We sell spare parts for car alternators. We need a replaceable voltage regulator with brush holder for a 14 V alternator, exchanged as one unit; 200,000 a year.

Positions are in mm. x and y start at the shaft axis; heights start at the plane of the three mounting contacts, positive to the rear.

1. Regulate the rotor's field current, up to 8 A continuously. The target voltage comes over a single LIN wire. Without messages, wake on one stator phase and hold 14.0 to 14.6 V.
2. While the car is parked, neither brush may carry battery voltage.
3. Slip rings: 15 mm in diameter, centred at heights +3.1 and -10.9.
4. Three M5 screws enter the earthed bracket. Earth: (-14.3, 46.4), on a 12 mm post. Battery plus: (-47.6, -12.4). Phase: (-24.6, -11.8). The last two contacts are flat rings, 9 mm inside and 14 mm outside; the phase ring has a 2.2 mm keyway.
5. The slip-ring shroud slides on along the shaft by two 1.9 mm beads on 1.3 mm webs, at (±6.7, 10).
6. The data wire has an M5 ring terminal, seated at (-37.2, 34.8), height 16.9. Provide a threaded stud at least 11 mm long above the seat, for a nut at 3 N m and a 100 N tug.
7. Each brush presses with 1.5 to 4 N from new until worn out, and has at least 8 mm to wear.
8. For fitting, each brush goes in flush under 8 N and survives a 100 N thumb.
9. The power switch stays at or below 150 °C at 8 A in intake air of 100 °C.
10. Service from -40 to 100 °C, with salt water and dust.
11. Switching must not disturb the car radio.
12. Room: 85 x 90 mm seen along the shaft; 33 mm above the contact plane; 20 mm below it at the brush holder and 12 mm elsewhere. Mass: 80 g at most.

## Design

Three things pull on this unit: heat from the switch, brushes that must follow the rings as they wear, and conductors that must reach three screws, a stud and two brushes without crossing. I put the contact plane at z = 17.5, so that the brush holder starts at z = 0, and let the brushes slide along y.

**Getting 6.4 W into the air**

I choose a bought alternator control IC, the TLE8880 in a TO-220-5 case. It combines the LIN interface, phase wake-up, reference and power switch. Its switch sits on the plus side of the rotor, so both brushes are dead while it sleeps. A switch on the earth side would leave plus on a wet brush all night.

I assume 0.1 ohm in the hot switch: 8² x 0.1 = 6.4 W. From 100 to 150 °C there are 50 K, so the whole path may have 7.8 K/W. Leaving the plastic floor closed under the chip fails at once: 1.5 mm at 0.3 W/mK over the chip's 10 x 15.6 mm is 32 K/W. The floor therefore gets a window, and the chip lies on an aluminium sink, on a 0.1 mm insulating bond. At 2 W/mK that film costs 0.3 K/W.

At an assumed 60 W/m²K, 35 cm² of surface would give 4.8 K/W. With the chip's own resistance that makes 7.7 K/W in all and puts the junction at about 150 °C, but at 155 °C in slower air of 50 W/m²K. The sink therefore has 43 cm², which gives 4.7 K/W at 50 W/m²K. A flat plate would need to be 66 mm square. Fins do it on 28 x 26 mm: eight of them 8.3 mm high, with one low fin among them. I estimate 7.6 K/W in all, which puts the junction at about 149 °C. That all but uses up the allowance. Copper would add 23 g to an estimated 67 g and break the mass limit, so the sink is extruded 6063, sawn to length.

**Brushes that follow the rings**

The brushes are copper-graphite, 6.7 x 4.6 x 21 mm, bought with their pigtails pressed in. At 8 A they carry 0.26 A/mm², too much for plain electrographite. The holder's face is hollowed to a 10 mm radius, 2.5 mm clear of the rings.

A coil spring sits in line behind each brush: 0.35 mm stainless wire, 4.2 mm outside, 12 active coils, 27.5 mm free. With G = 70 GPa its rate is 70,000 x 0.35⁴ / (8 x 3.85³ x 12) = 0.19 N/mm. That gives 3.4 N on a new brush, 1.9 N after 8 mm of wear and 4.0 N when pushed flush. The carbon would last for 12.9 mm of wear, with 1.2 mm of brush still between the braid's end and the ring, but by then the force would be only 0.94 N. A spring 3 mm longer would hold 1.5 N to the end, yet start at 4.0 N with nothing left for the spring's own scatter. So the pigtail cuts off the weak tail. It goes taut and stops the brush after 8.5 mm of wear, at 3.4 - 8.5 x 0.19 = 1.8 N, which leaves about 15% for scatter at either end. The carbon beyond that goes unused.

Pushed flush, the brush's back meets a shoulder in the holder. The spring is then 6.6 mm long, against 4.9 mm solid with two closed end coils. A 100 N thumb lands on about 4.2 mm² of shoulder, 24 MPa, which glass-filled PPS takes.

The guides are moulded parallel, with 0.2 mm of total play. Half a degree of draft over their 20 mm would open them by another 0.35 mm. Channels at their corners let dust out. The holder's nose has two keyhole grooves for the shroud's beads.

**Six conductors in one plane**

All the tracks are tinned steel strip, 0.6 mm thick, lying on the contact plane. Copper isn't needed: the field track, the longest way to a brush, loses about 0.15 W at 8 A. Steel also stands the clamping and riveting.

- Plus and phase end in rings round their screws. The ring's hole is 7.8 mm and the screw's bore 6.3 mm, with a plastic sleeve between, because the screws are earthed. A key on the phase sleeve enters the contact's keyway.
- Earth ends in an eye left bare on both faces, so its screw clamps metal on metal and plastic creep cannot loosen it.
- Field and return end in tabs bent down and up behind the lower and upper brush.
- Data ends under the stud.

The chip's leads are 1.7 mm apart, while tracks 3.2 mm wide with 1.1 mm between them need 4.3 mm. The field track also runs between return and earth, so those two cannot meet in the plane. A small FR4 board does the crossing. It is 21 x 21 x 0.8 mm, notched round the chip, with 70 µm copper on both sides, and it carries the small filters. Six arched copper links join it to the tracks and take up height error and heat movement. A 2.2 µF film capacitor, in its own pocket, bridges plus and earth against radio noise.

The stud is cold-headed steel. Its 7 mm hexagonal foot, 8 mm long in the boss, takes the nut's torque: 3000 N mm on six half-faces is about 31 MPa in the plastic. The foot has no undercut, so the pull goes to a tail riveted under the data track.

**One moulding round everything**

The housing is PPS with 40% glass. Polyamide would take up water, and the sink beside it reaches an estimated 130 °C. At 200,000 a year it is injection moulded over the tracks and stud, with one slide for the brush guides and another for the solder room behind them. The plate is cored from below inside a 1.5 mm rim, which leaves mostly 4.3 mm in the cored places.

The melt presses the tracks down onto mould pins, at most 7 mm apart along the long earth leg. Small noses on some pins locate the strips. I keep six loose stampings instead of one tied frame, so that no tie bars are cut afterwards and no raw steel ends face the salt water. The tracks are stamped, the links stamped and bent, the springs coiled. The cover and rear cap are moulded in the housing's material.

Assembly runs in this order:

1. Rivet the stud to the data track, lay all the tracks in the mould and mould the housing. Test continuity and isolation.
2. Glue in the sink from below, and close the pin holes with the same silicone.
3. Solder chip and links to the board on a flat carrier, away from the sink, which would draw off the heat.
4. Spread the thermal bond, set in the circuit, and solder the links' free feet. Fit the capacitor and test.
5. Pour the gel, glue on the cover, lay the sealant, and pour resin over the capacitor.
6. Put a spring over each pigtail, draw the pigtail out at the back, slide in the brush, set its projection to 11.6 mm, solder and trim.
7. Glue in the rear cap and test every unit hot and cold.

**Against the brief**

1. Field current of 8 A: conductors sized for it; continuous running to be tested. LIN, phase wake-up and the 14.0 to 14.6 V default are the chip's, to be checked against its data sheet and tested.
2. Brushes dead when parked: met by the plus-side switch.
3. Slip rings: met; the brushes are 14 mm apart, on the ring centres.
4. Mounting: places met, with bores of 6.3 and 6.5 mm. The plus and phase contacts are pressed through 2.7 mm of plastic, which creeps, so those screws need spring washers. These aren't among the parts yet, and the clamping force left after hot creep has to be worked out.
5. Shroud: met, with 2.1 mm grooves and 1.5 mm slots.
6. Stud: 12.2 mm above its seat, met; 9.9 mm of it is full thread, so 11 mm of thread would need a stud 1.1 mm longer. A 100 N side pull at the tip bends the thread root to about 190 MPa, and the nut's 3 N m, a preload of about 3 kN, adds 240 MPa. C10C isn't shown to bear that: a yield strength to suit must be specified, or a stronger steel. Torque (31 MPa on the plastic) and tug (19 MPa of shear in the rivet head) are met by calculation, to be tested.
7. Brush force: met by calculation for the cold spring alone; its loss of force in heat and the braid's push have to be measured. It is 3.4 N on a new brush and still 1.8 N when the pigtail stops the brush, after 8.5 mm of wear. The 8 mm of wear is met.
8. Fitting: flush at 4.0 N, met. The shoulder takes the thumb's 24 MPa, but it isn't shown that the brush's corners do: the maker has to give the carbon's strength, and if that is too low the shoulder must be wider.
9. Switch temperature: not shown. At 50 W/m²K it is 100 + 6.4 x 7.6 = 149 °C. Still slower air would miss the limit, though the chip bears 175 °C. That is 1 K to spare on an assumed air flow and switch resistance, so the hot resistance has to be taken from the data sheet and the switch's temperature measured at 8 A in the slowest air. Above 150 °C the sink needs more surface.
10. Climate, salt and dust: to be tested.
11. Radio: to be tested.
12. Room: 74 x 78 mm, 29.1 mm above the plane, 17.5 mm below it at the holder and 11.5 mm elsewhere, met. Mass: an estimated 67 g, to be weighed.

Some weak spots remain. Moulding scatter of 0.1 mm can take the guide play past 0.2 mm; I prefer a little rattle to a brush that hangs. A free brush has only 8.8 mm in its guide and may break at an estimated 15 N sideways, so the unit must be packed with its brushes protected. There is no hole for a holding wire, so the mechanic holds the brushes back with a flat blade. The board is too narrow for a conveyor and has to be ordered in a panel.

Open points:

- The measurement of the switch's temperature (point 9): holds up release.
- The clamping force, the stud's steel and the carbon's strength (points 4, 6 and 8): hold it up too.

design.py (build123d, millimetres) builds the pieces and their assembly, and ends with product, the parts list, where each made piece names the folder of its shop programs. Its other words: bodies: what moves as one, the first standing still; joins: how the copies of a body hold; joints: a tree, each at 0 in the pose drawn; stops: copies that meet at the end of a range; springs: their two ends; order: each copy with the way it comes from, and how far; show: about six seconds of the product at work; stands: false if it is held, hung or bolted down; mounted: what a wall, door or bench holds; set: formed after fitting; slings: cloth or cord fast to two bodies; part_of: the larger machine; in_place: wound, tied or threaded where it sits; yearly: how many are made in a year; spec: the ratings, loads, sizes and flows of such a product.

FILE: design.py
"""Alternator voltage regulator with brush holder, 14 V, 8 A field. The z axis is the alternator's shaft; the brushes slide along y.
The field current runs from the outer lobe through the chip's switch, the lower brush, the rotor and the upper brush to the earth eyelet."""
from functools import cache
from math import cos, radians, sin, tan

from build123d import *


# Plate
TOP, PARTING, RIM = 20.8, 17.5, 14.8
SKIN, RIM_W, BOX_LAND = 16.5, 1.5, 12  # the underside inside the rim, left solid beside the brush box
DRAFT, SLIDE_DRAFT, EDGE_R, STEP, FIT = 1, 0.5, 0.4, 0.15, 0.15
PLATE = [(-9.8, 10.4), (-9.8, 14.6), (-4.8, 14.6), (-4.8, 41.2), (-7.4, 45), (-11.4, 53.4), (-22, 59.2), (-46.3, 43),
         (-58.2, 25.3), (-64.5, -3.2), (-54.5, -10.7), (-50, -6.1), (-19.3, -6.1)]
PLATE_R, NOTCH_R, CORNER_R = 2.5, 3, 1
RECESS, RECESS_R, RECESS_DEPTH, RECESS_DRAFT = [(-52.4, -8.1), (-27.7, -2.8), (-48.4, 9.1)], 1.8, 1, 15
HEX, HEX_AF, HEX_H, HEX_LAND, DIMPLE_D = (-28, 48.9), 6.2, 2, 7, 1.2
HEX_CORE = 3.4
PLUS_PINS, PHASE_PINS, EARTH_PIN, RECESS_PIN = [(-53.2, -13.7), (-42.1, -10.9)], [(-30.6, -12.2), (-18.7, -11.4)], (-22.5, 56.2), (-40.5, -0.8)
PIN_HOLES = {2.1: [(-55.1, -6.8), RECESS_PIN, (-29.7, -3.3), (-21.2, -3.6)],  # left by the pins that hold the tracks in the mould
             1.4: [*PLUS_PINS, *PHASE_PINS, EARTH_PIN]}
MARKS, BOX_MARKS, MARK_D, MARK_DEPTH = [(-45.8, 19.6), (-48.2, 33.8)], [(0, 19.2), (0, 37.5)], 3.4, 0.1

# The melt leads above the tracks and presses them onto pins of the lower mould half, 7 mm apart at most along the long earth leg.
# Every track is located by noses on its pins. The dabs of the sink's glue that close these holes are left off
PIN_NOSE, SUPPORT_D, LEG_PIN, PLUS_SUPPORT = 1, 1.4, (-38.4, 44.5), (-58.1, -1)
LEG_SUPPORTS = [EARTH_PIN, (-28, 53), (-32.8, 48.5), LEG_PIN, (-44.1, 40.5), (-47.3, 36), (-50.3, 31.2), (-51.8, 26.3)]
TONGUE_SUPPORT, TONGUE_NOSE, TAB_SUPPORT = 14.2, 16.4, 21.4  # from the board's middle

# Three mounting points for M5 screws into the alternator's earthed bracket. The bare eyelet is the earth, clamped metal on metal.
# The lobes keep their plus and phase rings off the screws, and press them onto the rectifier's contacts through plastic: use spring washers.
PLUS_LOBE, PHASE_LOBE, EYELET = (-47.6, -12.4), (-24.6, -11.8), (-14.3, 46.4)
LOBE_R, LOBE_FLAT, LOBE_ANGLE, LOBE_HOLE = 8.5, 5.8, 12, 6.3
SKIRT_OUT, SKIRT_IN, SKIRT_END, SKIRT_Z, SLEEVE_R, SLEEVE_Z, KEY_W, KEY_L = 8.25, 7.25, 4.2, 12.9, 4.2, 14, 1.9, 5.5
EYELET_R, EYELET_SEAT, EYELET_DRAFT, EYELET_HOLE = 7.8, 6.7, 4, 6.5
POST_SEAT = 6.3  # under the eyelet

# Stud, M5 x 0.8 for a ring terminal, and its boss
STUD, BOSS_R, BOSS_TOP, BOSS_CHAMFER = (-37.2, 34.8), 6.8, 33.5, 1
THREAD_D, PITCH, STUD_TIP, PILOT_D, PILOT_L, COLLAR_D, COLLAR_T, STUD_EDGE = 5, 0.8, 46.6, 3.8, 1.7, 11, 0.9, 0.3
FOOT_AF, FOOT_L, SHANK_D, TAIL_D, RIVET_HOLE, RIVET_D, RIVET_H, STUD_LAND = 7, 8, 6, 3.2, 3.3, 4.6, 0.5, 4

# Circuit bay: sizes along and across BAY_ANGLE
BAY_ANGLE, COVER_T, COVER_R, COVER_EDGE, BEAD, BEAD_SLOPE = 60, 1, 3, 0.6, 0.5, 40
COVER = [(-14.3, 18), (18.3, 18), (24.3, 21.5), (24.3, 43.2), (11, 43.2), (11, 45.3), (-14.3, 45.3)]
BAY, BAY_R, LIP_W, LIP_H = [(-11.7, 19.6), (17.5, 19.6), (22, 22.2), (22, 41.2), (-11.7, 41.2)], 1.3, 1, 0.6
BOARD_AT, BOARD_L, BOARD_W, BOARD_T, BOARD_GAP, BOND_T, GEL_TOP = (3.1, 30.4), 21, 21, 0.8, 0.3, 0.1, 19.8
FIN_PITCH, FIN_ROOT, FIN_TIP, FIN_R, TALL_FIN = 3.25, 1.6, 1.1, 0.45, 8.3
SINK_AT, SINK_Z, SINK_W, SINK_L, SINK_T, SINK_GAP, LOW_FIN = (1.1, 30), 16, 28, 26, 1.7, 0.3, 2.1
FINS = [TALL_FIN] * 5 + [LOW_FIN] + [TALL_FIN] * 3
FILTERS, FILTER_ROOM = {"C1": (4.4, 6.6, 0), "C2": (5.2, 8.7, 180), "D1": (8.6, 4.3, 270)}, (2.8, 1.6, 1.3)  # x, y and angle
BOARD_Z, BOARD_TOP = SINK_Z + BOND_T, SINK_Z + BOND_T + BOARD_T

# Regulator chip, TO-220-5: it lies in a notch of the board with its tab on the sink, and its body ends at CHIP_X
CHIP_X, CHIP_L, CHIP_W, CHIP_H, CHIP_BODY, CHIP_TAB, CHIP_HOLE, CHIP_HOLE_AT, CHIP_GAP = 1.4, 15.6, 10, 4.4, 9.2, 1.3, 3.7, 2.8, 0.5
LEG_PITCH, LEG_W, LEG_T, LEG_Z, LEG_KNEE, LEG_END = 1.7, 0.8, 0.4, 2.6, 1.9, 4.5

# Arched links join board and tracks: they take up 0.3 of error in height, and the movement with heat
LINKS = {"return": (1, -8.1), "field": (1, -3.8), "earth": (1, 0.5), "data": (1, 8.1),
         "phase": (-1, -8.1), "plus": (-1, 8.1)}  # the board's end, and the place across it
LINK_X, LINK_W, LINK_T, LINK_R, LINK_H, LINK_SPAN, LINK_L = 10.8, 2.5, 0.2, 0.3, 2.5, 2, 6.4

# Capacitor pocket: sizes along and across POCKET_ANGLE
POCKET_ANGLE, POCKET_TOP, POCKET_R, POCKET_WALL, RESIN_TOP = 77, 24.3, 2, 0.9, 24.2
POCKET = [(-17.6, 51.2), (17.6, 51.2), (17.6, 59.4), (12, 61.5), (-17.6, 61.5)]
CAPACITOR_AT, CAPACITOR_D, CAPACITOR_L, LEAD_D, LEAD_END, LEAD_BED = (0, 56.3), 7, 20, 0.8, 15, 0.03  # its largest sizes
WELL_L, WELL_Z, BULGE, BULGE_Z = 21.4, 14.3, (23.8, 10.6), 13.1  # the capacitor lies half sunk between its two pads

# Brush box; outlines are its right half, from the front
BOX_PARTING, BOX_Z, NOSE_Z, NECK_Z, FLANGE_Z = 15, (2.3, 27.5), (0, 27.2), (2.3, 25.1), (1.1, 29.2)
NOSE_HALF, NOSE_Y, FACE_R, NECK_HALF, NECK_Y = 8.3, (6.5, 12.2), 10, 5.8, (11.6, 14.6)
KEYHOLE, KEYHOLE_D, KEYHOLE_SLOT = (6.7, 10), 2.1, 1.5  # takes the slip-ring shroud
FLANGE_HALF, FLANGE_Y, BOX_HALF, BOX_BACK, SEAM_Y = 9.4, (13.9, 15.3), 6.1, 41, 30.5
BOX = [(BOX_HALF, NECK_Y[1]), (BOX_HALF, 34.8), (7.1, 35.6), (7.1, 39.8), (5.2, 42), (4.1, 42), (3.3, BOX_BACK)]
GUSSET, GUSSET_T = [(-12.8, SKIN), (-12.8, 15.3), (-5.8, 7.2), (-5.8, SKIN)], 2.6  # buries the field track
ROOM, CAP, CAP_T, CAP_R, BARRIER_T = (4.6, 19.4), (6, 20.8), 1.2, 0.6, 1

# Brushes, for slip rings of 15 mm
BRUSH_MID, BRUSH_PITCH, BRUSH_TIP, RING_R = 13.6, 14, -1.6, 7.5
BRUSH_W, BRUSH_H, BRUSH_CHAMFER, RELIEF, RELIEF_AT, WINDOW = 6.7, 4.6, 0.3, (1.2, 1.4), (7, 5.4), (8.2, 4.6)
BRUSH_L, STROKE, GUIDE_PLAY, SEAT_Y, TAB_Y, WINDOW_END = 21, 11.6, 0.2, 36.3, 37.5, 35
BORE_MOUTH, BORE, BORE_END = (6.7, 4.7), (4.8, 4.6), (4.7, 4.5)  # width and height of the spring's bore
MOUTH_LEAD, LEAD_ANGLE, BORE_LEAD, FUNNEL = 0.6, 15, 2, (3.4, 2)  # lead-ins for brush, spring and pigtail
SPRING_D, SPRING_WIRE, SPRING_COILS, SPRING_FREE = 4.2, 0.35, 12, 27.5  # 3.4 N on a new brush, 1.8 N after 8.5 mm of wear
SEAT_D, SEAT_DEPTH, SEAT_GAP = 4.5, 1.3, 2.8  # a round seat in the brush keeps the spring in line with its bore
BRAID_D, BRAID_DEPTH, BRAID_HOLE, BRAID_END = 1.2, 5, 1.5, 39.2
UPPER_Z, LOWER_Z, BRUSH_BACK = BRUSH_MID + BRUSH_PITCH / 2, BRUSH_MID - BRUSH_PITCH / 2, BRUSH_TIP + BRUSH_L
SPRING_FOOT = BRUSH_BACK - SEAT_DEPTH

# Tracks: six stampings laid in the mould in place of one tied leadframe
STRIP, BEND_R, TRACK_R, EYE_R, CONTACT_IN, CONTACT_OUT, CONTACT_FLAT = 0.6, 0.6, 0.5, 7, 3.9, 7.6, 5.1
RETURN_BEND, FIELD_BEND, TAB_HALF, TAB_H = (-7.4, -4.4), (-11.6, -8.6), 2.9, 2.8
TONGUE_W, TONGUE_TIP = 3.2, 11.3  # the end that carries a link, from the board's middle
TRACK_TOP, TURN_Y = PARTING + STRIP, TAB_Y - BEND_R
EARTH_ARM = [(-14.6, 33.3), (-13.4, 40.4), (-17, 41), (-17.4, 34.9)]  # from the tongue
EARTH_LEG = [(-16, 52), (-22.2, 57.8), (-27.5, 54.6), (-31.5, 54), (-34, 49.6), (-45.3, 41.9), (-55, 27.4), (-54.9, 24.1), (-49.9, 23),
             (-48.5, 31), (-42.9, 39.2), (-31.7, 47.2), (-29.8, 51.3), (-23, 52), (-19, 47)]  # to the capacitor
PLUS_LEG = [(-52.5, -11), (-49.5, -7), (-55, 1.2), (-60, 2.4), (-61, -2.3), (-57.5, -6.5)]  # to the capacitor
PLUS_ARM = [(-39.6, 5.2), (-38.6, -1), (-42.4, -7.6), (-45.6, -5.8), (-42.4, -0.2), (-42.4, 6.8)]  # from the tongue
PHASE_ARM = [(-25.6, -2.9), (-21.4, -1.6), (-19.2, -3.6), (-22, -7.5), (-29, -7.5), (-32, -3.4), (-30.2, -1.3), (-28.3, -1.3)]
DATA_ARM = [(-21.2, 37.1), (-24, 38.7), (-35, 37), (-35, 33.8), (-26.3, 34.7)]
RETURN_TAB = [(RETURN_BEND[0], TRACK_TOP + BEND_R), (TAB_HALF, TRACK_TOP + BEND_R), (TAB_HALF, UPPER_Z + TAB_H), (-3.2, UPPER_Z + TAB_H),
              (RETURN_BEND[0], 19.2)]  # x and z
FIELD_TAB = [(FIELD_BEND[1], PARTING - BEND_R), (FIELD_BEND[0], PARTING - BEND_R), (FIELD_BEND[0], 15.8), (-5, 8.2), (-5, LOWER_Z - TAB_H),
             (TAB_HALF, LOWER_Z - TAB_H), (TAB_HALF, LOWER_Z + TAB_H), (-2.6, LOWER_Z + TAB_H), (FIELD_BEND[1], 16.3)]  # x and z
BELOW, ON = (Align.CENTER, Align.MAX), (Align.CENTER, Align.CENTER, Align.MIN)


def turn(angle, u, v):
    a = radians(angle)
    return u * cos(a) - v * sin(a), u * sin(a) + v * cos(a)


def bay(*points):
    return [turn(BAY_ANGLE, *p) for p in points]


def place(at, z=0, angle=BAY_ANGLE):
    return Location((*turn(angle, *at), z), angle)


def lobe(centre):
    return Location((*centre, 0), LOBE_ANGLE)


def level(z):
    return Plane.XY.offset(z)


def across(y):
    """A sketch plane square to the brushes, with x and z as its axes; it faces the shaft."""
    return Plane.XZ.offset(-y)


def circle(radius, at=(0, 0)):
    with BuildSketch() as s, Locations(at):
        Circle(radius)
    return s.sketch


def oblong(length, width, radius=0):
    with BuildSketch() as s:
        RectangleRounded(length, width, radius) if radius else Rectangle(length, width)
    return s.sketch


def rounded(points, radius, only=None):
    with BuildSketch() as s:
        Polygon(*points, align=None)
        fillet([s.vertices().sort_by_distance((*p, 0))[0] for p in only or points], radius)
    return s.sketch


def mirrored(half):
    with BuildSketch() as s:
        Polygon(*half, *[(-x, y) for x, y in reversed(half)], align=None)
    return s.sketch


def inset(sketch, by):
    return Sketch([Face(sketch.face().outer_wire().offset_2d(-by, kind=Kind.INTERSECTION))])


def corners(sketch, bend_y=None):
    """The sharp corners of an outline, except those on a bend line."""
    def sharp(v):
        a, b = [e % t for e in sketch.edges() for t in (0, 1) if (e @ t - Vector(v)).length < 1e-4]
        return abs(a.dot(b)) < 0.9999 and (bend_y is None or abs(v.Y - bend_y) > 1e-4)
    return [v for v in sketch.face().outer_wire().vertices() if sharp(v)]


def drafted(sketch, start, end, angle=DRAFT):
    """The sketch extruded from one level to another, narrowing as it goes."""
    way = (0, 0, 1 if end > start else -1)
    with BuildPart() as p:
        extrude(sketch.moved(Pos(0, 0, start)), abs(end - start), dir=way)
        draft(p.faces().filter_by(lambda f: abs(f.normal_at().Z) < 0.5), Plane((0, 0, start), z_dir=way), angle)
    return p.part


def drawn(sketch, start, end, angle=SLIDE_DRAFT):
    """A drafted core along the brushes, from one y to another; the sketch lies in x and z."""
    return Plane.XZ * drafted(sketch, -start, -end, angle)


def ribbon(points, thickness, width, radius):
    """A strip bent along points in x and z."""
    with BuildPart() as p:
        with BuildSketch(Plane.XZ):
            with BuildLine():
                FilletPolyline(*points, radius=radius + thickness / 2)
            trace(line_width=thickness)
        extrude(amount=width / 2, both=True)
    return p.part


def on_tongue(name, x, side=0):
    """A point on the strip that carries a link, x from the board's middle."""
    end, y = LINKS[name]
    return turn(BAY_ANGLE, BOARD_AT[0] + end * x, BOARD_AT[1] + y + side * TONGUE_W / 2)


def tongue(name):
    return [on_tongue(name, TONGUE_TIP, side) for side in (1, -1)]


def upper_noses():
    return [*PLUS_PINS, *PHASE_PINS, *[on_tongue(name, TONGUE_NOSE) for name in ("return", "field", "data")]]


def lower_noses():
    return [LEG_PIN, *[on_tongue(name, TAB_SUPPORT) for name in ("return", "field")]]


def supports():
    return {*LEG_SUPPORTS, RECESS_PIN, PLUS_SUPPORT, *lower_noses(), *[on_tongue(name, TONGUE_SUPPORT) for name in LINKS]}


def track_outline(contact, *legs, hole=None):
    with BuildSketch() as s:
        if contact:
            add(contact)
        for leg in legs:
            Polygon(*leg, align=None)
        fillet(corners(s, TURN_Y), TRACK_R)
        if hole:
            add(hole, mode=Mode.SUBTRACT)
        with Locations(*upper_noses(), *lower_noses()):
            Circle(PIN_NOSE / 2, mode=Mode.SUBTRACT)
    return s.sketch


def lobe_outline(centre, *legs):
    """A track that ends in a ring, bare under a lobe and clear of its screw."""
    with BuildSketch() as ring, Locations(lobe(centre)):
        Circle(CONTACT_OUT)
        with Locations((0, -CONTACT_FLAT)):
            Rectangle(2 * LOBE_R, LOBE_R, align=BELOW, mode=Mode.SUBTRACT)
    return track_outline(ring.sketch, *legs, hole=circle(CONTACT_IN, centre))


def brush_outline(name, bend):
    """A track that runs straight from its link to the bend of its tab."""
    tips = tongue(name)
    left, right = [(x, tip[1] + (x - tip[0]) * tan(radians(BAY_ANGLE))) for x, tip in zip(bend, tips)]
    return track_outline(None, [*tips, right, (bend[1], TURN_Y), (bend[0], TURN_Y), left])


def earth_outline():
    return track_outline(circle(EYE_R, EYELET), tongue("earth") + EARTH_ARM, EARTH_LEG, hole=circle(EYELET_HOLE / 2, EYELET))


def plus_outline():
    return lobe_outline(PLUS_LOBE, tongue("plus") + PLUS_ARM, PLUS_LEG)


def phase_outline():
    return lobe_outline(PHASE_LOBE, tongue("phase") + PHASE_ARM)


def data_outline():
    return track_outline(circle(STUD_LAND, STUD), tongue("data") + DATA_ARM, hole=circle(RIVET_HOLE / 2, STUD))


def return_tab():
    return rounded(RETURN_TAB, TRACK_R, RETURN_TAB[1:]) - circle(BRAID_HOLE / 2, (0, UPPER_Z))


def field_tab():
    return rounded(FIELD_TAB, TRACK_R, FIELD_TAB[2:]) - circle(BRAID_HOLE / 2, (0, LOWER_Z))


def track(outline, tab=None, bend=None, way=1):
    """A track, and its tab behind a brush: way 1 bends that up, -1 down."""
    with BuildPart() as p:
        with BuildSketch(level(PARTING)):
            add(outline)
        extrude(amount=STRIP)
        if tab:
            with BuildSketch(Plane.YZ.offset(bend[0])), Locations((TURN_Y, TRACK_TOP + BEND_R if way > 0 else PARTING - BEND_R)):
                Circle(BEND_R + STRIP)
                Circle(BEND_R, mode=Mode.SUBTRACT)
                Rectangle(TAB_H, TAB_H, align=(Align.MIN, Align.MAX if way > 0 else Align.MIN), mode=Mode.INTERSECT)
            extrude(amount=bend[1] - bend[0])
            with BuildSketch(across(TAB_Y + STRIP)):
                add(tab)
            extrude(amount=STRIP)
    return p.part


@cache
def make_plus_track():
    return track(plus_outline())


@cache
def make_field_track():
    return track(brush_outline("field", FIELD_BEND), field_tab(), FIELD_BEND, -1)


@cache
def make_return_track():
    return track(brush_outline("return", RETURN_BEND), return_tab(), RETURN_BEND, 1)


@cache
def make_earth_track():
    return track(earth_outline())


@cache
def make_phase_track():
    return track(phase_outline())


@cache
def make_data_track():
    return track(data_outline())


def stud_profile(riveted):
    """Half section of the stud, from its tail to its tip."""
    collar, pilot, head = BOSS_TOP + COLLAR_T, STUD_TIP - PILOT_L, PARTING - RIVET_H
    end = TRACK_TOP - (RIVET_H * RIVET_D ** 2 + STRIP * RIVET_HOLE ** 2) / TAIL_D ** 2
    rivet = [(0, head), (RIVET_D / 2, head), (RIVET_D / 2, PARTING), (RIVET_HOLE / 2, PARTING), (RIVET_HOLE / 2, TRACK_TOP)]
    tail = [(0, end), (TAIL_D / 2, end), (TAIL_D / 2, TRACK_TOP)]
    return (rivet if riveted else tail) + [
        (SHANK_D / 2, TRACK_TOP), (SHANK_D / 2, BOSS_TOP), (COLLAR_D / 2, BOSS_TOP), (COLLAR_D / 2, collar - STUD_EDGE),
        (COLLAR_D / 2 - STUD_EDGE, collar), (THREAD_D / 2, collar), (THREAD_D / 2, pilot - (THREAD_D - PILOT_D) / 2),
        (PILOT_D / 2, pilot), (PILOT_D / 2, STUD_TIP - STUD_EDGE), (PILOT_D / 2 - STUD_EDGE, STUD_TIP), (0, STUD_TIP)]


@cache
def make_stud(riveted=True):
    with BuildPart() as p:
        with BuildSketch(Plane.XZ):
            Polygon(*stud_profile(riveted), align=None)
        revolve(axis=Axis.Z)
        with BuildSketch(level(BOSS_TOP)):  # takes the nut's torque
            RegularPolygon(FOOT_AF / 2, 6, major_radius=False)
        extrude(amount=-FOOT_L)
    return p.part


def inserts():
    return [make_plus_track(), make_field_track(), make_return_track(), make_earth_track(), make_phase_track(), make_data_track(),
            Pos(*STUD) * make_stud()]

def plate():
    """The plate with its stud boss and recess, and the skirts and sleeves of its lobes."""
    web, lobes = rounded(PLATE, PLATE_R, PLATE[6:10]), [lobe(PLUS_LOBE), lobe(PHASE_LOBE)]
    with BuildSketch() as s:
        add([web, circle(EYELET_R, EYELET), circle(HEX_LAND, HEX)])
        with Locations(*lobes):
            Circle(LOBE_R)
            with Locations((0, -LOBE_FLAT)):
                Rectangle(2 * LOBE_R, LOBE_R, align=BELOW, mode=Mode.SUBTRACT)
        fillet([v for v in s.vertices() if abs(v.Y - PLATE[-1][1]) < 1e-4], NOTCH_R)
        fillet(corners(s), CORNER_R)
    with BuildPart() as p:
        add(drafted(s.sketch, PARTING, TOP))
        fillet(p.edges().group_by(Axis.Z)[-1], EDGE_R)
        add(drafted(circle(BOSS_R, STUD), TOP, BOSS_TOP, SLIDE_DRAFT))
        fillet(p.edges(Select.LAST).filter_by(GeomType.CIRCLE).sort_by(Axis.Z)[0], EDGE_R)
        chamfer(p.edges().filter_by(GeomType.CIRCLE).sort_by(Axis.Z)[-1], BOSS_CHAMFER)
        add(drafted(rounded(RECESS, RECESS_R), TOP, TOP - RECESS_DEPTH, RECESS_DRAFT), mode=Mode.SUBTRACT)
        fillet(p.edges(Select.LAST).group_by(Axis.Z)[0], EDGE_R)
        add(drafted(inset(s.sketch, STEP), PARTING, RIM))
        with BuildSketch(level(RIM)):  # cored from below, inside a rim and round the sink
            add(inset(web, RIM_W))
            land = Pos(0, -RIM_W / 2) * oblong(SINK_W + 2 * RIM_W, SINK_L + 3 * RIM_W)  # toward the shaft it runs into the rim
            add([place(SINK_AT) * land, circle(STUD_LAND, STUD)], mode=Mode.SUBTRACT)
            with Locations(PLUS_LOBE, PHASE_LOBE, EYELET):
                Circle(SKIRT_OUT, mode=Mode.SUBTRACT)
            add(Pos(0, EYELET[1] / 2) * oblong(2 * BOX_LAND, EYELET[1]), mode=Mode.SUBTRACT)
        extrude(amount=SKIN - RIM, mode=Mode.SUBTRACT)
        with BuildSketch(level(RIM)), Locations(*lobes):
            Circle(SKIRT_OUT)
        extrude(amount=SKIRT_Z - RIM)
        with BuildSketch(level(PARTING)), Locations(*lobes):
            Circle(SKIRT_IN)
            with Locations((0, -SKIRT_END)):
                Rectangle(2 * LOBE_R, LOBE_R, align=BELOW)
        extrude(amount=SKIRT_Z - PARTING, mode=Mode.SUBTRACT)
        add(drafted(lobe(PHASE_LOBE) * Pos(0, -KEY_L / 2) * oblong(KEY_W, KEY_L), PARTING, SLEEVE_Z))
        for centre in PLUS_LOBE, PHASE_LOBE:
            add(drafted(circle(SLEEVE_R, centre), PARTING, SLEEVE_Z))
            add(drafted(circle(LOBE_HOLE / 2, centre), TOP, SLEEVE_Z, SLIDE_DRAFT), mode=Mode.SUBTRACT)
    return p.part


def brush_box():
    with BuildSketch() as nose:
        add(mirrored([(NOSE_HALF, y) for y in NOSE_Y]))
        with Locations((0, KEYHOLE[1])):
            with GridLocations(2 * KEYHOLE[0], 0, 2, 1):
                Circle(KEYHOLE_D / 2, mode=Mode.SUBTRACT)
            with GridLocations(2 * NOSE_HALF, 0, 2, 1):
                Rectangle(2 * (NOSE_HALF - KEYHOLE[0]), KEYHOLE_SLOT, mode=Mode.SUBTRACT)
    neck, flange = mirrored([(NECK_HALF, y) for y in NECK_Y]), mirrored([(FLANGE_HALF, y) for y in FLANGE_Y])
    with BuildPart() as p:
        for sketch, ends in (nose.sketch, NOSE_Z), (neck, NECK_Z), (flange, FLANGE_Z), (mirrored(BOX), BOX_Z):
            add([drafted(sketch, BOX_PARTING, end, SLIDE_DRAFT) for end in ends])
        panel = mirrored([(x + STEP, y) for x, y in [(BOX_HALF, SEAM_Y), *BOX[1:4]]])  # the seams on the lower half
        add(drafted(panel, BOX_PARTING, BOX_Z[0]))
        with BuildSketch(across(TAB_Y + STRIP / 2)):
            Polygon(*GUSSET, align=None)
        extrude(amount=GUSSET_T / 2, both=True)
    return p.part


def front_core():
    """What the front slide leaves open. The guides are parallel, and end in a shoulder that stops the brush short of a solid spring.
    A taper leads the spring into its bore, and a funnel in its seat leads the pigtail to the hole in the tab."""
    shoulder, guide = BRUSH_BACK + STROKE, oblong(BRUSH_W + GUIDE_PLAY, BRUSH_H + GUIDE_PLAY)
    with BuildPart() as bore:
        for y, size in (shoulder, BORE_MOUTH), (shoulder + BORE_LEAD, BORE), (SEAT_Y, BORE_END):
            with BuildSketch(across(y)):
                SlotOverall(*size)
        loft(ruled=True)
        with Locations(across(TAB_Y)):
            Cone(FUNNEL[1] / 2, FUNNEL[0] / 2, TAB_Y - SEAT_Y, align=ON)
        extrude(across(shoulder) * guide, shoulder)
        add(drawn(guide, FACE_R + MOUTH_LEAD, NOSE_Y[0], -LEAD_ANGLE))
        for corner in GridLocations(*RELIEF_AT, 2, 2).local_locations:  # dust channels
            add(drawn(corner * oblong(*RELIEF), NOSE_Y[0], shoulder))
    with BuildPart() as p:
        extrude(circle(FACE_R), NOSE_Z[1])
        with Locations((0, 0, UPPER_Z), (0, 0, LOWER_Z)):
            add(bore.part)
        add(drawn(Pos(0, BRUSH_MID) * oblong(*WINDOW, EDGE_R), NOSE_Y[0], WINDOW_END))
    return p.part


def rear_core():  # room for the solder joints and rebate for the cap
    with BuildPart() as p:
        for size, floor in (ROOM, TAB_Y + STRIP), (CAP, BOX_BACK - CAP_T):
            add(drawn(Pos(0, BRUSH_MID) * oblong(*size, CAP_R), BOX_BACK, floor, DRAFT))
    return p.part


def pocket_outline():
    return rounded([turn(POCKET_ANGLE, *p) for p in POCKET], POCKET_R)


def pocket_room():
    room = inset(pocket_outline(), POCKET_WALL)
    with BuildPart() as p:
        add(drafted(room, POCKET_TOP, WELL_Z))
        add(drafted(place(CAPACITOR_AT, 0, POCKET_ANGLE) * oblong(WELL_L, WELL_L), PARTING, WELL_Z), mode=Mode.INTERSECT)
        add(drafted(room, POCKET_TOP, PARTING))
    return p.part


def circuit_outline(board_gap, chip_gap):
    with BuildSketch() as s:
        RectangleRounded(BOARD_L + 2 * board_gap, BOARD_W + 2 * board_gap, BAY_R)
        with Locations((CHIP_X - CHIP_L / 2, 0)):
            Rectangle(CHIP_L + 2 * chip_gap, CHIP_W + 2 * chip_gap)
    return s.sketch


def bay_room():
    """The bay, and in its floor a window that takes board and chip one way round only."""
    with BuildPart() as p:
        add(drafted(rounded(bay(*BAY), BAY_R), TOP, PARTING))
        extrude(place(BOARD_AT, SINK_Z) * circuit_outline(BOARD_GAP, CHIP_GAP), PARTING - SINK_Z)
    return p.part


def hex_core():
    return drafted(circle(HEX_CORE / 2, HEX), RIM, TOP)


def noses(centres):
    with BuildPart() as p:
        with BuildSketch(level(PARTING)), Locations(*centres):
            Circle(PIN_NOSE / 2)
        extrude(amount=STRIP)
    return p.part


def tab_holes():
    """The slides shut these off from both faces of the tab; no pin has to find them."""
    with BuildPart() as p:
        with BuildSketch(across(TAB_Y + STRIP)), Locations((0, UPPER_Z), (0, LOWER_Z)):
            Circle(BRAID_HOLE / 2)
        extrude(amount=STRIP)
    return p.part


@cache
def make_housing():
    with BuildPart() as p:
        add(drafted(pocket_outline(), TOP - RECESS_DEPTH, POCKET_TOP))
        fillet(p.edges().group_by(Axis.Z)[-1], EDGE_R)
        add([plate(), brush_box()])
        add(drafted(place(CAPACITOR_AT, 0, POCKET_ANGLE) * oblong(*BULGE, CORNER_R), SKIN, BULGE_Z))
        with BuildSketch(level(TOP)), Locations(HEX):
            RegularPolygon(HEX_AF / 2, 6, major_radius=False)
        extrude(amount=HEX_H)
        add([front_core(), rear_core(), pocket_room(), bay_room(), hex_core()], mode=Mode.SUBTRACT)
        with BuildSketch(level(RIM)), Locations(place(SINK_AT)):  # rebate for the sink
            Rectangle(SINK_W + 2 * SINK_GAP, SINK_L + 2 * SINK_GAP)
        extrude(amount=SINK_Z - RIM, mode=Mode.SUBTRACT)
        add(drafted(circle(EYELET_SEAT, EYELET), TOP, PARTING, EYELET_DRAFT), mode=Mode.SUBTRACT)
        add(drafted(circle(POST_SEAT, EYELET), RIM, PARTING), mode=Mode.SUBTRACT)
        with BuildSketch(level(TOP)):
            add([circle(d / 2, centre) for d, centres in PIN_HOLES.items() for centre in centres])
        extrude(amount=TRACK_TOP - TOP, mode=Mode.SUBTRACT)
        with BuildSketch(level(RIM)), Locations(*supports()):
            Circle(SUPPORT_D / 2)
        extrude(amount=PARTING - RIM, mode=Mode.SUBTRACT)
        for z, centres, d in (TOP, MARKS, MARK_D), (BOX_Z[1], BOX_MARKS, MARK_D), (TOP + HEX_H, [HEX], DIMPLE_D):  # marks of the mould
            with BuildSketch(level(z)), Locations(*centres):
                Circle(d / 2)
            extrude(amount=-MARK_DEPTH, mode=Mode.SUBTRACT)
        add([noses(upper_noses() + lower_noses()), tab_holes()], mode=Mode.SUBTRACT)
        add(inserts(), mode=Mode.SUBTRACT)
    return p.part


def cover_outline():
    return rounded(bay(*COVER), COVER_R, bay(*COVER[::3]))


@cache
def make_cover():
    with BuildSketch() as s:
        add(cover_outline())
        add(circle(BOSS_R + EDGE_R, STUD), mode=Mode.SUBTRACT)
        fillet(corners(s), CORNER_R)
    lip = inset(rounded(bay(*BAY), BAY_R), FIT)
    with BuildPart() as p:
        add(drafted(s.sketch, TOP, TOP + COVER_T))
        fillet(p.edges().group_by(Axis.Z)[-1], COVER_EDGE)
        with BuildSketch(level(TOP)):  # locates it in the bay
            add(lip)
            add(inset(lip, LIP_W), mode=Mode.SUBTRACT)
        extrude(amount=-LIP_H)
    return p.part


def make_sealant():  # the bead that stands round the cover
    with BuildPart() as p:
        add(drafted(inset(cover_outline(), -BEAD), TOP, TOP + BEAD, BEAD_SLOPE))
        extrude(level(TOP) * rounded(bay(*BAY), BAY_R), BEAD, mode=Mode.SUBTRACT)
        add([make_cover(), make_housing()], mode=Mode.SUBTRACT)
    return p.part


def make_rear_cap():  # with a barrier between the two solder joints
    with BuildPart() as p:
        add(drafted(oblong(CAP[0] - 2 * FIT, CAP[1] - 2 * FIT, CAP_R), 0, CAP_T))
        add(drafted(oblong(ROOM[0] - 2 * FIT, BARRIER_T), CAP_T, BOX_BACK - TAB_Y - STRIP - FIT))
    return p.part


def sink_section():
    with BuildSketch() as s:
        Rectangle(SINK_W, SINK_T, align=BELOW)
        for k, height in enumerate(FINS):
            fin = [(-FIN_ROOT / 2, 0), (-FIN_TIP / 2, -height), (FIN_TIP / 2, -height), (FIN_ROOT / 2, 0)]
            add(Pos((k - (len(FINS) - 1) / 2) * FIN_PITCH, -SINK_T) * rounded(fin, FIN_R, fin[1:3]))
    return s.sketch


def make_heat_sink():
    with BuildPart() as p:
        with BuildSketch(Plane.XZ):
            add(sink_section())
        extrude(amount=SINK_L / 2, both=True)
    return p.part


def board_outline():
    with BuildSketch() as s:
        Rectangle(BOARD_L, BOARD_W)
        with Locations((CHIP_X + CHIP_GAP, 0)):
            Rectangle(CHIP_L, CHIP_W + 2 * CHIP_GAP, align=(Align.MAX, Align.CENTER), mode=Mode.SUBTRACT)
        fillet(s.vertices().filter_by(lambda v: abs(v.Y) > CHIP_W / 2 + 1), BAY_R)
        fillet(corners(s), CORNER_R)
    return s.sketch


def make_board():  # carries the filters and crosses the chip's leads over to their tracks
    with BuildPart() as p:
        extrude(board_outline(), BOARD_T)
    return p.part


def make_chip():  # its leads are cranked down onto the board
    foot = BOARD_T + LEG_T / 2
    with BuildPart() as p:
        for length, height in (CHIP_L, CHIP_TAB), (CHIP_BODY, CHIP_H):
            Box(length, CHIP_W, height, align=(Align.MAX, Align.CENTER, Align.MIN))
        extrude(circle(CHIP_HOLE / 2, (CHIP_HOLE_AT - CHIP_L, 0)), CHIP_TAB, mode=Mode.SUBTRACT)
        with GridLocations(0, LEG_PITCH, 1, 5):
            add(ribbon([(0, LEG_Z), (LEG_KNEE, LEG_Z), (LEG_KNEE, foot), (LEG_END, foot)], LEG_T, LEG_W, LEG_T))
    return Pos(CHIP_X, 0) * p.part


def link_path():
    low, crown, high = LINK_T / 2, LINK_H - LINK_T / 2, TRACK_TOP - BOARD_TOP + LINK_T / 2
    return [(-LINK_L / 2, low), (-LINK_SPAN / 2, low), (-LINK_SPAN / 2, crown), (LINK_SPAN / 2, crown), (LINK_SPAN / 2, high), (LINK_L / 2, high)]


def make_link():
    return ribbon(link_path(), LINK_T, LINK_W, LINK_R)


def link_places():
    return [Location((*on_tongue(name, LINK_X), BOARD_TOP), BAY_ANGLE + 90 * (1 - end)) for name, (end, _) in LINKS.items()]


def make_thermal_bond():  # a film under chip and board, kept to its thickness by glass beads
    with BuildPart() as p:
        extrude(circuit_outline(0, 0), BOND_T)
    return p.part


def make_brush():
    """A chamfered bar, hollowed for the slip ring and recessed for the spring; its maker presses the pigtail in."""
    with BuildPart() as p:
        with BuildSketch(across(BRUSH_L)) as s:
            Rectangle(BRUSH_W, BRUSH_H)
            chamfer(s.vertices(), BRUSH_CHAMFER)
        extrude(amount=BRUSH_L)
        with Locations((0, -(RING_R ** 2 - (BRUSH_W / 2 - BRUSH_CHAMFER) ** 2) ** 0.5)):
            Cylinder(RING_R, BRUSH_H, mode=Mode.SUBTRACT)
        with BuildSketch(across(BRUSH_L)):  # the seat's curved walls bear on the guide; a gap takes away their feather edges
            Circle(SEAT_D / 2)
            Rectangle(SEAT_GAP, BRUSH_H)
        extrude(amount=SEAT_DEPTH, mode=Mode.SUBTRACT)
        extrude(across(BRUSH_L - SEAT_DEPTH) * circle(BRAID_D / 2), BRAID_DEPTH, mode=Mode.SUBTRACT)
    return p.part


def make_spring():
    with BuildPart() as p:
        with BuildSketch():
            Circle(SPRING_D / 2)
            Circle(SPRING_D / 2 - SPRING_WIRE, mode=Mode.SUBTRACT)
        extrude(amount=SEAT_Y - SPRING_FOOT)
    return p.part


def make_pigtail():  # as trimmed after soldering; taut, it is the brush's outward stop
    """It comes 50 long with a stiff, pointed tip, and is drawn out at the back before the brush enters its guide."""
    with BuildPart() as p:
        extrude(circle(BRAID_D / 2), BRAID_END - SPRING_FOOT + BRAID_DEPTH)
    return p.part


def make_capacitor():  # its leads are bedded in solder on the plus and earth tracks
    with BuildPart() as p:
        for diameter, half in (CAPACITOR_D, CAPACITOR_L / 2), (LEAD_D, LEAD_END):
            with BuildSketch(Plane.YZ), Locations((0, LEAD_D / 2 - LEAD_BED)):
                Circle(diameter / 2)
            extrude(amount=half, both=True)
    return p.part


def make_resin():
    with BuildPart() as p:
        add(pocket_room())
        split(bisect_by=level(RESIN_TOP), keep=Keep.BOTTOM)
        add([make_plus_track(), make_earth_track(), place(CAPACITOR_AT, TRACK_TOP, POCKET_ANGLE) * make_capacitor()], mode=Mode.SUBTRACT)
    return p.part


def make_gel():  # drawn from the board's face up
    with BuildPart() as p:
        add(bay_room())
        split(bisect_by=level(GEL_TOP), keep=Keep.BOTTOM)
        split(bisect_by=level(BOARD_TOP), keep=Keep.TOP)
        add([*inserts(), place(BOARD_AT, BOARD_Z) * make_chip(), *[at * make_link() for at in link_places()]], mode=Mode.SUBTRACT)
        with Locations(place(BOARD_AT, BOARD_TOP)), Locations(*[Location((x, y, 0), angle) for x, y, angle in FILTERS.values()]):
            Box(*FILTER_ROOM, align=ON, mode=Mode.SUBTRACT)
    return p.part


if __name__ == "__main__":
    brush, spring, pigtail, link = make_brush(), make_spring(), make_pigtail(), make_link()
    heights = UPPER_Z, LOWER_Z
    assembly = Compound(children=[
        Location() * make_housing(),  # Housing-1
        Location() * make_plus_track(),  # Plus track-1
        Location() * make_field_track(),  # Field track-1
        Location() * make_return_track(),  # Return track-1
        Location() * make_earth_track(),  # Earth track-1
        Location() * make_phase_track(),  # Phase track-1
        Location() * make_data_track(),  # Data track-1
        Location((*STUD, 0)) * make_stud(),  # Stud-1
        place(SINK_AT, SINK_Z) * make_heat_sink(),  # Heat sink-1
        place(BOARD_AT, SINK_Z) * make_thermal_bond(),  # Thermal bond-1
        place(BOARD_AT, BOARD_Z) * make_board(),  # Board-1
        place(BOARD_AT, BOARD_Z) * make_chip(),  # Regulator chip-1
        *[at * link for at in link_places()],  # Link
        Location() * make_gel(),  # Gel-1
        Location() * make_cover(),  # Cover-1
        Location() * make_sealant(),  # Sealant-1
        place(CAPACITOR_AT, TRACK_TOP, POCKET_ANGLE) * make_capacitor(),  # Capacitor-1
        Location() * make_resin(),  # Resin-1
        *[Location((0, BRUSH_TIP, z)) * brush for z in heights],  # Brush
        *[Location((0, SPRING_FOOT, z), (-90, 0, 0)) * spring for z in heights],  # Spring
        *[Location((0, SPRING_FOOT - BRAID_DEPTH, z), (-90, 0, 0)) * pigtail for z in heights],  # Pigtail
        Location((0, BOX_BACK, BRUSH_MID), (90, 0, 0)) * make_rear_cap(),  # Rear cap-1
    ])

TRACKS = ["Plus track", "Field track", "Return track", "Earth track", "Phase track", "Data track"]
LINKED = {f"Link-{n}": f"{name.capitalize()} track-1" for n, name in enumerate(LINKS, 1)}
BRUSHES = [(1, "upper", UPPER_Z, "Return track-1"), (2, "lower", LOWER_Z, "Field track-1")]
product = {
    "name": "Alternator voltage regulator",
    "yearly": 200000,

    "pieces": {
        "Housing": {"folder": "housing", "material": "PPS-GF40", "finish": "#2a2d2f plastic"},
        **{name: {"folder": name.lower().replace(" ", "_"), "material": "steel DC01", "finish": "tin"} for name in TRACKS},
        "Stud": {"folder": "stud", "material": "cold-heading steel C10C", "finish": "zinc steel", "set": True},
        "Heat sink": {"folder": "heat_sink", "material": "aluminium 6063-T6", "finish": "aluminium"},
        "Board": {"folder": "board", "material": "FR4"},
        "Link": {"folder": "link", "material": "copper", "finish": "tin"},
        "Regulator chip": {"bought": "alternator control IC TLE8880, LIN, TO-220-5, 175 C", "finish": "black plastic", "grams": 2},
        "Cover": {"folder": "cover", "material": "PPS-GF40", "finish": "#272b2c plastic"},
        "Rear cap": {"folder": "rear_cap", "material": "PPS-GF40", "finish": "#2a2d2f plastic"},
        "Brush": {"bought": f"slip-ring carbon brush {BRUSH_W} x {BRUSH_H} x {BRUSH_L}, with lead", "material": "copper-graphite",
                  "finish": "#7a746e", "grams": 1.9},
        "Spring": {"folder": "spring", "material": "stainless spring steel 301", "finish": "stainless steel"},
        "Pigtail": {"bought": "copper braid cord 0.75 mm2", "material": "braided copper cord", "finish": "copper", "grams": 0.2},
        "Capacitor": {"bought": "film capacitor 2.2 uF 50 V 125 C, axial, 7 x 20 at most", "finish": "yellow plastic", "grams": 1.3},
        "Thermal bond": {"bought": "insulating thermal adhesive with 0.1 mm glass beads, 2 W/mK, 200 C", "finish": "white plastic", "grams": 0.1},
        "Gel": {"bought": "silicone potting gel", "material": "silicone", "finish": "clear"},
        "Sealant": {"bought": "epoxy sealant", "material": "resin", "finish": "#202424 plastic"},
        "Resin": {"bought": "epoxy potting resin", "material": "resin", "finish": "#202424 plastic"},  # filled epoxy
    },
    "bodies": {"housing": ["Housing-1"], **{f"{side} brush": [f"Brush-{n}"] for n, side, _, _ in BRUSHES}},
    "joins": [
        ["Stud-1", "Data track-1", "stake"],
        *[["Housing-1", f"{name}-1", "overmould"] for name in TRACKS + ["Stud"]],
        ["Heat sink-1", "Housing-1", "glue"],  # neutral-curing (alkoxy) silicone adhesive, 200 C
        *[["Thermal bond-1", name, "glue"] for name in ("Heat sink-1", "Board-1", "Regulator chip-1")],
        ["Regulator chip-1", "Board-1", "solder"],  # all solder is lead-free, and melts above 215 C
        *[[link, other, "solder"] for link, track in LINKED.items() for other in ("Board-1", track)],
        ["Capacitor-1", "Plus track-1", "solder"], ["Capacitor-1", "Earth track-1", "solder"],
        ["Resin-1", "Housing-1", "glue"],
        ["Cover-1", "Housing-1", "glue"], ["Sealant-1", "Housing-1", "glue"], ["Rear cap-1", "Housing-1", "glue"],
        *[[f"Pigtail-{n}", track, "solder"] for n, _, _, track in BRUSHES],
        *[[f"Pigtail-{n}", f"Brush-{n}", "press"] for n, *_ in BRUSHES],  # the brush maker presses the powder round the braid, and sinters both
    ],
    "joints": [{"name": side, "type": "slide", "on": "housing", "moves": f"{side} brush", "at": [0, FACE_R, z], "axis": [0, 1, 0],
                "range": [0, STROKE]} for _, side, z, _ in BRUSHES],
    "stops": [{"joint": side, "at": STROKE, "between": [f"Brush-{n}", "Housing-1"]} for n, side, _, _ in BRUSHES],
    "slings": [[f"Pigtail-{n}", "housing", f"{side} brush"] for n, side, _, _ in BRUSHES],
    "springs": [{"copy": f"Spring-{n}", "from": [f"{side} brush", [0, SPRING_FOOT, z]], "to": ["housing", [0, SEAT_Y, z]]}
                for n, side, z, _ in BRUSHES],
    "order": [
        {"put": ["Data track-1"]},
        {"put": ["Stud-1"], "from": [0, 0, 1], "travel": 10},
        {"put": [f"{name}-1" for name in TRACKS[:-1]], "from": [0, 0, 1], "travel": 50},
        {"put": ["Housing-1"], "from": [0, 0, 1], "travel": 50},
        {"put": ["Heat sink-1"], "from": [0, 0, -1], "travel": 25},
        {"put": ["Thermal bond-1"], "from": [0, 0, 1], "travel": 30},
        # chip and links are soldered to the board on a flat carrier, away from the sink; only the links' free feet are soldered in the bay
        {"group": "circuit", "steps": [{"put": ["Board-1"]}, {"put": ["Regulator chip-1", *LINKED], "from": [0, 0, 1], "travel": 10}]},
        {"put": ["@circuit"], "from": [0, 0, 1], "travel": 35},
        {"put": ["Capacitor-1"], "from": [0, 0, 1], "travel": 30},
        {"put": ["Gel-1"], "in_place": "poured"},
        {"put": ["Cover-1"], "from": [0, 0, 1], "travel": 30},
        {"put": ["Sealant-1"], "in_place": "poured"},
        {"put": ["Resin-1"], "in_place": "poured"},
        *[step for n, side, _, _ in BRUSHES for step in (
            {"group": f"{side} set", "steps": [{"put": [f"Brush-{n}"]}, {"put": [f"Pigtail-{n}"], "from": [0, 1, 0], "travel": 10},
                                               {"put": [f"Spring-{n}"], "from": [0, 1, 0], "travel": 30}]},
            {"put": [f"@{side} set"], "from": [0, -1, 0], "travel": 40})],
        {"put": ["Rear cap-1"], "from": [0, 1, 0], "travel": 10},
    ],
    "show": [{"move": {"upper": STROKE, "lower": STROKE}, "seconds": 1.5}, {"move": {"upper": 8.6, "lower": 8.6}, "seconds": 0.7},
             {"move": {"upper": 1.6, "lower": 3.6}, "seconds": 2.5}, {"move": {"upper": 0, "lower": 0}, "seconds": 1.3}],
    "spec": {"volts": 14, "size": [74, 78, 47], "mates": [["Stud-1", "M5"], ["Housing-1", "holes 23"]],
             "loads": [*[{"on": "Stud-1", "newtons": 100, "way": way} for way in ([0, 0, 1], [0, 1, 0])],  # a tug on the data wire
                       *[{"on": f"Brush-{n}", "newtons": 100, "way": [0, 1, 0]} for n, *_ in BRUSHES]]},  # a thumb on each brush
    "stands": False, "mounted": ["Housing-1", "Earth track-1"], "part_of": "car alternator",
}
